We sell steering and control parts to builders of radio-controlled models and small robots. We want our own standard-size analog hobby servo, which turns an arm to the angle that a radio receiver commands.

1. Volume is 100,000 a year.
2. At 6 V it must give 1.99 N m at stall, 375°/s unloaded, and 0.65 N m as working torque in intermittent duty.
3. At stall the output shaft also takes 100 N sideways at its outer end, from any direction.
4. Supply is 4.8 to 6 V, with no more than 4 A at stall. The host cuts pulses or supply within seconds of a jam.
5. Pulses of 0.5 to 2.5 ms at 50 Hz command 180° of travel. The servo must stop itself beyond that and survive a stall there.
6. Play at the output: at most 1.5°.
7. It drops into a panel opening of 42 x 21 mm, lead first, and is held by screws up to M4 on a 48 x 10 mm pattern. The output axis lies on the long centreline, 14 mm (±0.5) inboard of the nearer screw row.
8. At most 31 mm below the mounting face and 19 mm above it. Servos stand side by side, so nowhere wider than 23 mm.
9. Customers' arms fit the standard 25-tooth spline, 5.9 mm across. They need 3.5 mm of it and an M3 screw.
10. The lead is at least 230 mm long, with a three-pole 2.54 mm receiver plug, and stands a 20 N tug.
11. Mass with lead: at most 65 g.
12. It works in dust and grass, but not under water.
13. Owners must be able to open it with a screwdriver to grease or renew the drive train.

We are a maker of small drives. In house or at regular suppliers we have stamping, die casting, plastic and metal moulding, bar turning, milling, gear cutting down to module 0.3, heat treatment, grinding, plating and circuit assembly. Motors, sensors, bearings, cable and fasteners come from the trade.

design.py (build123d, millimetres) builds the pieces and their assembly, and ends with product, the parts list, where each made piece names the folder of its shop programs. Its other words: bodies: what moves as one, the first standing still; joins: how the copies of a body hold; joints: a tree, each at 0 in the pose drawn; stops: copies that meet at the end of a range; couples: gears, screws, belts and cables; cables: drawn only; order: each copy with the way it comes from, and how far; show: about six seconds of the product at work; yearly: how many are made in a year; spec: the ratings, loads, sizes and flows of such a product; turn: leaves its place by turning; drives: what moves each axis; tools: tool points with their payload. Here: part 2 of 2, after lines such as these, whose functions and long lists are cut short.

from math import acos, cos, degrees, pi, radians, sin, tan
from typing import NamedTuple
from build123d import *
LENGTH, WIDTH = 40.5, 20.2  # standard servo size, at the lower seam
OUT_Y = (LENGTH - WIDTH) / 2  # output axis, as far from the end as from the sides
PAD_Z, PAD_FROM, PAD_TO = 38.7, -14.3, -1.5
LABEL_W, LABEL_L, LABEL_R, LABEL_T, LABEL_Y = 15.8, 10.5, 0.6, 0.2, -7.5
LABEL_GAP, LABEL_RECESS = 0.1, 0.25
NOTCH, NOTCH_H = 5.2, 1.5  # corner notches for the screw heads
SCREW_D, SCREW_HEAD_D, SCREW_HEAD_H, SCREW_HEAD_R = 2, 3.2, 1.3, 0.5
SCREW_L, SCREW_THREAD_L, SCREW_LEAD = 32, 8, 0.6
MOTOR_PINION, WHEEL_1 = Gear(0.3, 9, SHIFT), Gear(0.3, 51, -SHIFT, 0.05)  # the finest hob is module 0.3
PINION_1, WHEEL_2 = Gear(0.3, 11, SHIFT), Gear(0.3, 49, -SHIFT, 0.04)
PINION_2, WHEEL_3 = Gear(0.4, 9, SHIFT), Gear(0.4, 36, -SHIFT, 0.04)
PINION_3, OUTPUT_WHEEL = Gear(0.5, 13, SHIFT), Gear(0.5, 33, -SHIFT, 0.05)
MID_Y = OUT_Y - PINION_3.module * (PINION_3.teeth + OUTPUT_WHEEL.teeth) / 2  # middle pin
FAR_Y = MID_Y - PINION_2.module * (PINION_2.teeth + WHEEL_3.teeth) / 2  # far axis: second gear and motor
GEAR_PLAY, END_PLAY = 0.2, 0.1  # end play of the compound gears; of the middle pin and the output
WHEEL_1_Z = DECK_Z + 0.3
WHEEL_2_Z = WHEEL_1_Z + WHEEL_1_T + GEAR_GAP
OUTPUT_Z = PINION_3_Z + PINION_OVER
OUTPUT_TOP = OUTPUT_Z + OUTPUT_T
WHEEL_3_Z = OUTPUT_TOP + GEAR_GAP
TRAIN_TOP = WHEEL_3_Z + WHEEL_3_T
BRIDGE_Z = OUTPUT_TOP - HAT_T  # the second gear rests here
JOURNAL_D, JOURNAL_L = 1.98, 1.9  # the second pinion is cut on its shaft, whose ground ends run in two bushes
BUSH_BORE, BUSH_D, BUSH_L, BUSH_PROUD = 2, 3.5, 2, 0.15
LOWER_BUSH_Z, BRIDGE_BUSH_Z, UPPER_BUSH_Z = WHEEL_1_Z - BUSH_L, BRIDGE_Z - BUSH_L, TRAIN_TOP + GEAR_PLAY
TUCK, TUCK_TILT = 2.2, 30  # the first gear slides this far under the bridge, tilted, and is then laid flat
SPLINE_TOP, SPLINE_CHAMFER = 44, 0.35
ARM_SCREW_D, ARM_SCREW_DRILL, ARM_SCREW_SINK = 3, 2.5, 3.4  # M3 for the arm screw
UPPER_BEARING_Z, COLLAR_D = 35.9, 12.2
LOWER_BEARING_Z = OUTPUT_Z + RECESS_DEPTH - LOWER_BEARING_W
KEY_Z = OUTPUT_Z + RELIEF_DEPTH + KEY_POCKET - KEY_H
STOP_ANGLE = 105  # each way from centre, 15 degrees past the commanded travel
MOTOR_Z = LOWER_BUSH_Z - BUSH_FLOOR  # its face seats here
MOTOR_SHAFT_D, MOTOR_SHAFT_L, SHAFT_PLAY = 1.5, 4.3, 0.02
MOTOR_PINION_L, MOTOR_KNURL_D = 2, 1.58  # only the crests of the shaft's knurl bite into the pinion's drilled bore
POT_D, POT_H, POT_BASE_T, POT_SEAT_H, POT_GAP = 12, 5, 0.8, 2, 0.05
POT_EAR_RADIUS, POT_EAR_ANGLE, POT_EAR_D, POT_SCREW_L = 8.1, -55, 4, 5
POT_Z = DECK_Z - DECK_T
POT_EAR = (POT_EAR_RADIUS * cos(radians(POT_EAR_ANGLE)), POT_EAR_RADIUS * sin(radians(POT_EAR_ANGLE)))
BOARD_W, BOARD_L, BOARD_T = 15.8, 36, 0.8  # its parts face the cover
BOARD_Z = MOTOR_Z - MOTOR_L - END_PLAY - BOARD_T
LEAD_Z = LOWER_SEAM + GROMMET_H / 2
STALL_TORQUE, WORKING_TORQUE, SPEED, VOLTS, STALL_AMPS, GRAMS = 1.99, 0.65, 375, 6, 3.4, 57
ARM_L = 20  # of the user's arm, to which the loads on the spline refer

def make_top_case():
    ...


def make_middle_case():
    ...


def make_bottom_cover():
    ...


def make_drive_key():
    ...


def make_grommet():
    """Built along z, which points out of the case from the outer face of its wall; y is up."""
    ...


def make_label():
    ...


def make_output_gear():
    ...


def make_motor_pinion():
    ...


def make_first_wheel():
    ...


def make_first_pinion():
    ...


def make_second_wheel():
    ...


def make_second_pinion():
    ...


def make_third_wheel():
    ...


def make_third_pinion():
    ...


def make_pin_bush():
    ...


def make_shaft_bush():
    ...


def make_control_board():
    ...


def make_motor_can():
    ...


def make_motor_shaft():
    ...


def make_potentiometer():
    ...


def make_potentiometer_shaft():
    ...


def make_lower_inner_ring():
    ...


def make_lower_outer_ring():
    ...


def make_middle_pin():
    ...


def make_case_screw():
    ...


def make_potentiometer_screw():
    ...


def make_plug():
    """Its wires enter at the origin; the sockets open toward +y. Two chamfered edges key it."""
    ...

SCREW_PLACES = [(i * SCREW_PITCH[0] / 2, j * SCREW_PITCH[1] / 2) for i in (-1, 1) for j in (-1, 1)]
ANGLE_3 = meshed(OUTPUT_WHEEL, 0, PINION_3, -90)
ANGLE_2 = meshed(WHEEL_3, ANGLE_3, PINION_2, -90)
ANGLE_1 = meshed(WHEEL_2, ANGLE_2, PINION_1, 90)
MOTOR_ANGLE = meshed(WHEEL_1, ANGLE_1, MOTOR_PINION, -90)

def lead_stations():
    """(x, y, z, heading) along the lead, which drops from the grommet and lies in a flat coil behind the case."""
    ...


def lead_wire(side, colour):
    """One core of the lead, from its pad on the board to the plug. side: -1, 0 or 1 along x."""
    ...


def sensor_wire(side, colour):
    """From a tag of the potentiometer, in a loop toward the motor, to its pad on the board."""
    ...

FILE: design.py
if __name__ == "__main__":
    bush, case_screw, plug_at = make_pin_bush(), make_case_screw(), lead_stations()[-1]
    assembly = Compound(children=[
        Location((0, 0, 0)) * make_middle_case(),  # Middle case-1
        Location((0, 0, 0)) * make_top_case(),  # Top case-1
        Location((0, 0, 0)) * make_bottom_cover(),  # Bottom cover-1
        Location((0, LABEL_Y, PAD_Z - LABEL_RECESS)) * make_label(),  # Label-1
        *[Location((x, y, NOTCH_H), (180, 0, 0)) * case_screw for x, y in SCREW_PLACES],  # Case screw
        Location((0, OUT_Y, OUTPUT_Z)) * make_output_gear(),  # Output gear-1
        Location((0, OUT_Y, KEY_Z)) * make_drive_key(),  # Drive key-1
        Location((0, OUT_Y, UPPER_BEARING_Z + END_PLAY)) * make_shaft_bush(),  # Shaft bush-1
        Location((0, OUT_Y, LOWER_BEARING_Z)) * make_lower_inner_ring(),  # Lower inner ring-1
        Location((0, OUT_Y, LOWER_BEARING_Z)) * make_lower_outer_ring(),  # Lower outer ring-1
        Location((0, MID_Y, WHEEL_3_Z), (0, 0, ANGLE_3)) * make_third_wheel(),  # Third wheel-1
        Location((0, MID_Y, TRAIN_TOP), (180, 0, -ANGLE_3)) * make_third_pinion(),  # Third pinion-1
        Location((0, FAR_Y, WHEEL_2_Z), (0, 0, ANGLE_2)) * make_second_wheel(),  # Second wheel-1
        Location((0, FAR_Y, BRIDGE_Z - JOURNAL_L), (0, 0, ANGLE_2)) * make_second_pinion(),  # Second pinion-1
        Location((0, MID_Y, WHEEL_1_Z), (0, 0, ANGLE_1)) * make_first_wheel(),  # First wheel-1
        Location((0, MID_Y, WHEEL_1_Z), (0, 0, ANGLE_1)) * make_first_pinion(),  # First pinion-1
        Location((0, MID_Y, LOWER_BUSH_Z)) * make_middle_pin(),  # Middle pin-1
        Location((0, MID_Y, LOWER_BUSH_Z)) * bush,  # Pin bush-1
        Location((0, MID_Y, UPPER_BUSH_Z + BUSH_L), (180, 0, 0)) * bush,  # Pin bush-2
        Location((0, FAR_Y, BRIDGE_BUSH_Z)) * bush,  # Pin bush-3
        Location((0, FAR_Y, UPPER_BUSH_Z + BUSH_L), (180, 0, 0)) * bush,  # Pin bush-4
        Location((0, FAR_Y, MOTOR_Z)) * make_motor_can(),  # Motor can-1
        Location((0, FAR_Y, MOTOR_Z)) * make_motor_shaft(),  # Motor shaft-1
        Location((0, FAR_Y, MOTOR_Z + MOTOR_SHAFT_L - MOTOR_PINION_L), (0, 0, MOTOR_ANGLE)) * make_motor_pinion(),  # Motor pinion-1
        Location((0, OUT_Y, POT_Z)) * make_potentiometer(),  # Potentiometer-1
        Location((0, OUT_Y, POT_Z)) * make_potentiometer_shaft(),  # Potentiometer shaft-1
        Location((POT_EAR[0], OUT_Y + POT_EAR[1], POT_Z - POT_H - POT_BASE_T), (180, 0, 0)) * make_potentiometer_screw(),  # Potentiometer screw-1
        Location((0, 0, BOARD_Z + BOARD_T), (0, 180, 0)) * make_control_board(),  # Control board-1
        Location((0, LENGTH / 2, LEAD_Z), (90, 180, 0)) * make_grommet(),  # Grommet-1
        Location(plug_at[:3], (0, 0, plug_at[3] - 90)) * make_plug(),  # Plug-1
    ])

CASE = {"material": "PA6-GF30", "finish": "#232426 plastic"}
CASE_STEEL = {"material": "case-hardening steel 16MnCr5", "finish": "steel"}
TEMPERED_STEEL = {"material": "alloy steel 42CrMo4", "finish": "steel"}  # the bar comes quenched and tempered
BRASS = {"material": "brass C360", "finish": "brass"}
MOTOR = "brushed DC motor 17 x 18, 6 V, 16000 rpm, stall 12 mN m at 3.4 A, knurled shaft 1.5, 1.58 over the knurl"
POTENTIOMETER = "servo potentiometer 12 mm, 5k linear, 220 deg electrical, flatted shaft 2, slotted ear"
LOWER_BEARING = {"bought": "ball bearing 686, open, 6 x 13 x 3.5, static rating 400 N or more", "material": "bearing steel 100Cr6", "finish": "steel"}


def forming_thread(length, threaded):
    return [{"male": True, "d": SCREW_D, "pitch": -SCREW_LEAD, "from": [0, 0, threaded - length], "to": [0, 0, -length]}]


def spindle(name, moves, y, z):
    return {"name": name, "type": "hinge", "on": "case", "moves": moves, "at": [0, y, z], "axis": [0, 0, 1]}


def put(*copies, way=1, travel=20):
    return {"put": list(copies), "from": [0, 0, way], "travel": travel}


product = {
    "name": "Standard analog hobby servo 5521MG",
    "yearly": 100000,
    "pieces": {
        "Middle case": {"folder": "middle_case", **CASE},
        "Top case": {"folder": "top_case", **CASE},
        "Bottom cover": {"folder": "bottom_cover", **CASE},
        "Label": {"folder": "label", "material": "PET", "finish": "#303034 plastic"},
        "Output gear": {"folder": "output_gear", "material": "stainless steel 420", "finish": "stainless steel"},
        "Drive key": {"folder": "drive_key", "material": "PA6", "finish": "white plastic"},
        "Third wheel": {"folder": "third_wheel", **CASE_STEEL},
        "Third pinion": {"folder": "third_pinion", **TEMPERED_STEEL},
        "Second wheel": {"folder": "second_wheel", **TEMPERED_STEEL},
        "Second pinion": {"folder": "second_pinion", **CASE_STEEL},
        "First wheel": {"folder": "first_wheel", **BRASS},
        "First pinion": {"folder": "first_pinion", **CASE_STEEL},
        "Motor pinion": {"folder": "motor_pinion", **BRASS},
        "Pin bush": {"folder": "pin_bush", **BRASS},
        "Shaft bush": {"folder": "shaft_bush", "material": "bronze CuSn8", "finish": "brass"},
        "Control board": {"folder": "control_board", "material": "FR4", "finish": "green plastic"},
        "Grommet": {"folder": "grommet", "material": "TPE", "finish": "black rubber"},
        "Motor can": {"bought": MOTOR, "material": "steel", "finish": "zinc steel", "grams": 17.5},  # with the weight of the armature
        "Motor shaft": {"bought": MOTOR, "material": "steel", "finish": "steel", "grams": 0.3},
        "Potentiometer": {"bought": POTENTIOMETER, "material": "PBT-GF30", "finish": "#2a4f8f plastic", "grams": 1.1},
        "Potentiometer shaft": {"bought": POTENTIOMETER, "material": "brass", "finish": "brass", "grams": 0.3},
        "Lower inner ring": {**LOWER_BEARING, "grams": 0.5},
        "Lower outer ring": {**LOWER_BEARING, "grams": 1.4},
        "Middle pin": {"bought": "hardened ground pin 2 h4 x 15", "material": "bearing steel 100Cr6", "finish": "steel", "grams": 0.37},
        "Case screw": {"bought": "thread-forming pan head screw 2 x 32, head 3.2, cross recess", "material": "steel", "finish": "blackened steel", "grams": 0.8, "threads": forming_thread(SCREW_L, SCREW_THREAD_L)},
        "Potentiometer screw": {"bought": "thread-forming pan head screw 2 x 5, head 3.2, cross recess", "material": "steel", "finish": "zinc steel", "grams": 0.17, "threads": forming_thread(POT_SCREW_L, POT_SCREW_L)},
        "Plug": {"bought": "servo receiver plug, 3 sockets at 2.54 mm, 3.5 A, crimped on a 22 AWG lead", "material": "PA6", "finish": "black plastic", "grams": 0.5},
    },
    "bodies": {
        "case": ["Middle case-1"],
        "output shaft": ["Output gear-1", "Drive key-1", "Lower outer ring-1", "Potentiometer shaft-1"],
        "gear 3": ["Third wheel-1", "Third pinion-1"],
        "gear 2": ["Second wheel-1", "Second pinion-1"],
        "gear 1": ["First wheel-1", "First pinion-1"],
        "rotor": ["Motor shaft-1", "Motor pinion-1"],
    },
    "joins": [
        ["Motor pinion-1", "Motor shaft-1", "press"],  # on the shaft's knurl, which is drawn plain
        ["First pinion-1", "First wheel-1", "press"],
        ["Second pinion-1", "Second wheel-1", "press"],
        ["Third pinion-1", "Third wheel-1", "press"],
        # The key turns the potentiometer by its oblong outline and a flat; the press only takes out the play
        ["Drive key-1", "Output gear-1", "press"],
        ["Potentiometer shaft-1", "Drive key-1", "press"],
        ["Shaft bush-1", "Top case-1", "press"],
        # The ball bearing is pressed in by its outer ring; the inner ring slides on, and the closed case traps it.
        ["Lower outer ring-1", "Output gear-1", "press"],
        ["Pin bush-1", "Middle case-1", "press"],  # the knurl of the bushes is drawn plain
        ["Pin bush-2", "Top case-1", "press"],
        ["Pin bush-3", "Middle case-1", "press"],
        ["Pin bush-4", "Top case-1", "press"],
        ["Motor can-1", "Middle case-1", "glue"],  # a spot against rattling; pilot, peg and cover hold it
        ["Control board-1", "Motor can-1", "solder"],  # to the motor's two tags, which are one solid with its can
        ["Label-1", "Top case-1", "glue"],
    ],
    "joints": [
        {**spindle("output", "output shaft", OUT_Y, UPPER_BEARING_Z), "range": [-STOP_ANGLE, STOP_ANGLE]},
        spindle("third gear", "gear 3", MID_Y, WHEEL_3_Z),
        spindle("second gear", "gear 2", FAR_Y, OUTPUT_TOP),
        spindle("first gear", "gear 1", MID_Y, WHEEL_2_Z),
        spindle("motor", "rotor", FAR_Y, MOTOR_Z),
    ],
    "stops": [{"joint": "output", "at": side * STOP_ANGLE, "between": ["Output gear-1", "Top case-1"]} for side in (-1, 1)],
    "couples": [
        {"follows": "third gear", "drive": "output", "ratio": -OUTPUT_WHEEL.teeth / PINION_3.teeth, "between": ["Third pinion-1", "Output gear-1"]},
        {"follows": "second gear", "drive": "third gear", "ratio": -WHEEL_3.teeth / PINION_2.teeth, "between": ["Second pinion-1", "Third wheel-1"]},
        {"follows": "first gear", "drive": "second gear", "ratio": -WHEEL_2.teeth / PINION_1.teeth, "between": ["First pinion-1", "Second wheel-1"]},
        {"follows": "motor", "drive": "first gear", "ratio": -WHEEL_1.teeth / MOTOR_PINION.teeth, "between": ["Motor pinion-1", "First wheel-1"]},
    ],
    # 256:1 at 65% efficiency turns the motor's 12 mN m and 16000 rpm into 1.99 N m at stall and 375 degrees a second.
    # The rated torque is for intermittent duty, as on all such servos: the motor stands in a closed plastic case.
    "drives": [{"joint": "output", "by": ["Motor can-1", "Motor shaft-1"], "rated": WORKING_TORQUE, "peak": STALL_TORQUE, "speed": SPEED, "brake": False}],
    "tools": [{"on": "Output gear-1", "at": [0, OUT_Y, SPLINE_TOP], "payload_kg": round(WORKING_TORQUE / ARM_L * 1000 / 9.81, 1)}],  # it hangs on the user's arm, not on the spline's end
    # Supply: 4.8 to 6 V from the receiver, 3.4 A at stall, by the red (plus) and brown (ground) core of the lead to J1.
    # Reference: the controller's own regulator, 0.5 mA through the potentiometer, by the red and black sensor wire from RV1's pads.
    # Motor: H-bridge of the four MOSFETs Q1 to Q4, each held off by a resistor at its gate, soldered straight to the motor's two tags at M1.
    # Position sensor: the potentiometer's wiper, by the white sensor wire to the controller U1.
    # Command: pulses of 0.5 to 2.5 ms at 50 Hz by the orange core, meant for 90 degrees each way once the board's values are set; the stops then lie 0.17 ms further out.
    # A servo has no brake or stop button: the host takes pulses or supply away.
    "cables": [lead_wire(1, "brown"), lead_wire(0, "red"), lead_wire(-1, "orange"), sensor_wire(1, "black"), sensor_wire(0, "white"), sensor_wire(-1, "red")],
    "order": [
        put("Middle case-1"),
        put("Pin bush-1", "Pin bush-3"),
        # Teeth, pin and journals are greased as they go in
        {"group": "first cluster", "steps": [put("First wheel-1"), put("First pinion-1", travel=5)]},
        {"put": ["@first cluster"], "turn": {"at": [0, MID_Y - WHEEL_1.tip_d / 2, WHEEL_1_Z], "axis": [1, 0, 0], "angle": TUCK_TILT}, "path": [[0, TUCK, 0], [0, 0, 12]]},
        put("Middle pin-1"),
        {"group": "second cluster", "steps": [put("Second wheel-1"), put("Second pinion-1", travel=8)]},
        put("@second cluster"),
        {"group": "output unit", "steps": [put("Output gear-1"), put("Drive key-1", way=-1, travel=8), put("Lower inner ring-1", "Lower outer ring-1", way=-1, travel=8)]},
        put("@output unit"),
        {"group": "third cluster", "steps": [put("Third wheel-1"), put("Third pinion-1", way=-1, travel=5)]},
        put("@third cluster"),
        {"group": "lid", "steps": [put("Top case-1"), put("Pin bush-2", "Pin bush-4", way=-1, travel=12), put("Shaft bush-1", way=-1, travel=14)]},
        put("@lid"),
        # With the output held at mid travel, the potentiometer is turned until its flat slips into the key. Its board hangs beside the case
        # on the sensor wires and gets a 1.5 ms pulse; the body is turned in its slot until the bridge rests, and the screw clamps it there.
        put("Potentiometer-1", "Potentiometer shaft-1", way=-1, travel=32),
        put("Potentiometer screw-1", way=-1),
        {"group": "motor unit", "steps": [put("Motor can-1", "Motor shaft-1"), put("Motor pinion-1", travel=5)]},
        put("@motor unit", way=-1, travel=26),
        # The lead comes with its plug on; it is drawn through the grommet and soldered to the board before these three go in
        put("Grommet-1", way=-1, travel=8),
        put("Control board-1", way=-1, travel=8),
        put("Plug-1"),
        put("Bottom cover-1", way=-1, travel=10),
        put(*[f"Case screw-{n}" for n in (1, 2, 3, 4)], way=-1, travel=35),
        put("Label-1", travel=8),
    ],
    "show": [{"move": {"output": 90}, "seconds": 1.2}, {"move": {"output": -90}, "seconds": 2}, {"move": {"output": 45}, "seconds": 1.4}, {"move": {"output": -30}, "seconds": 0.8}, {"move": {"output": 0}, "seconds": 0.6}],
    "spec": {
        "grams": GRAMS,
        "volts": VOLTS,
        "loads": [{"joint": "output", "newton_metres": STALL_TORQUE}, {"on": "Output gear-1", "newtons": round(STALL_TORQUE / ARM_L * 1000), "way": [1, 0, 0], "at": [0, OUT_Y, SPLINE_TOP]}],
        "mates": [["Output gear-1", f"M{ARM_SCREW_D}"]],
    },
}
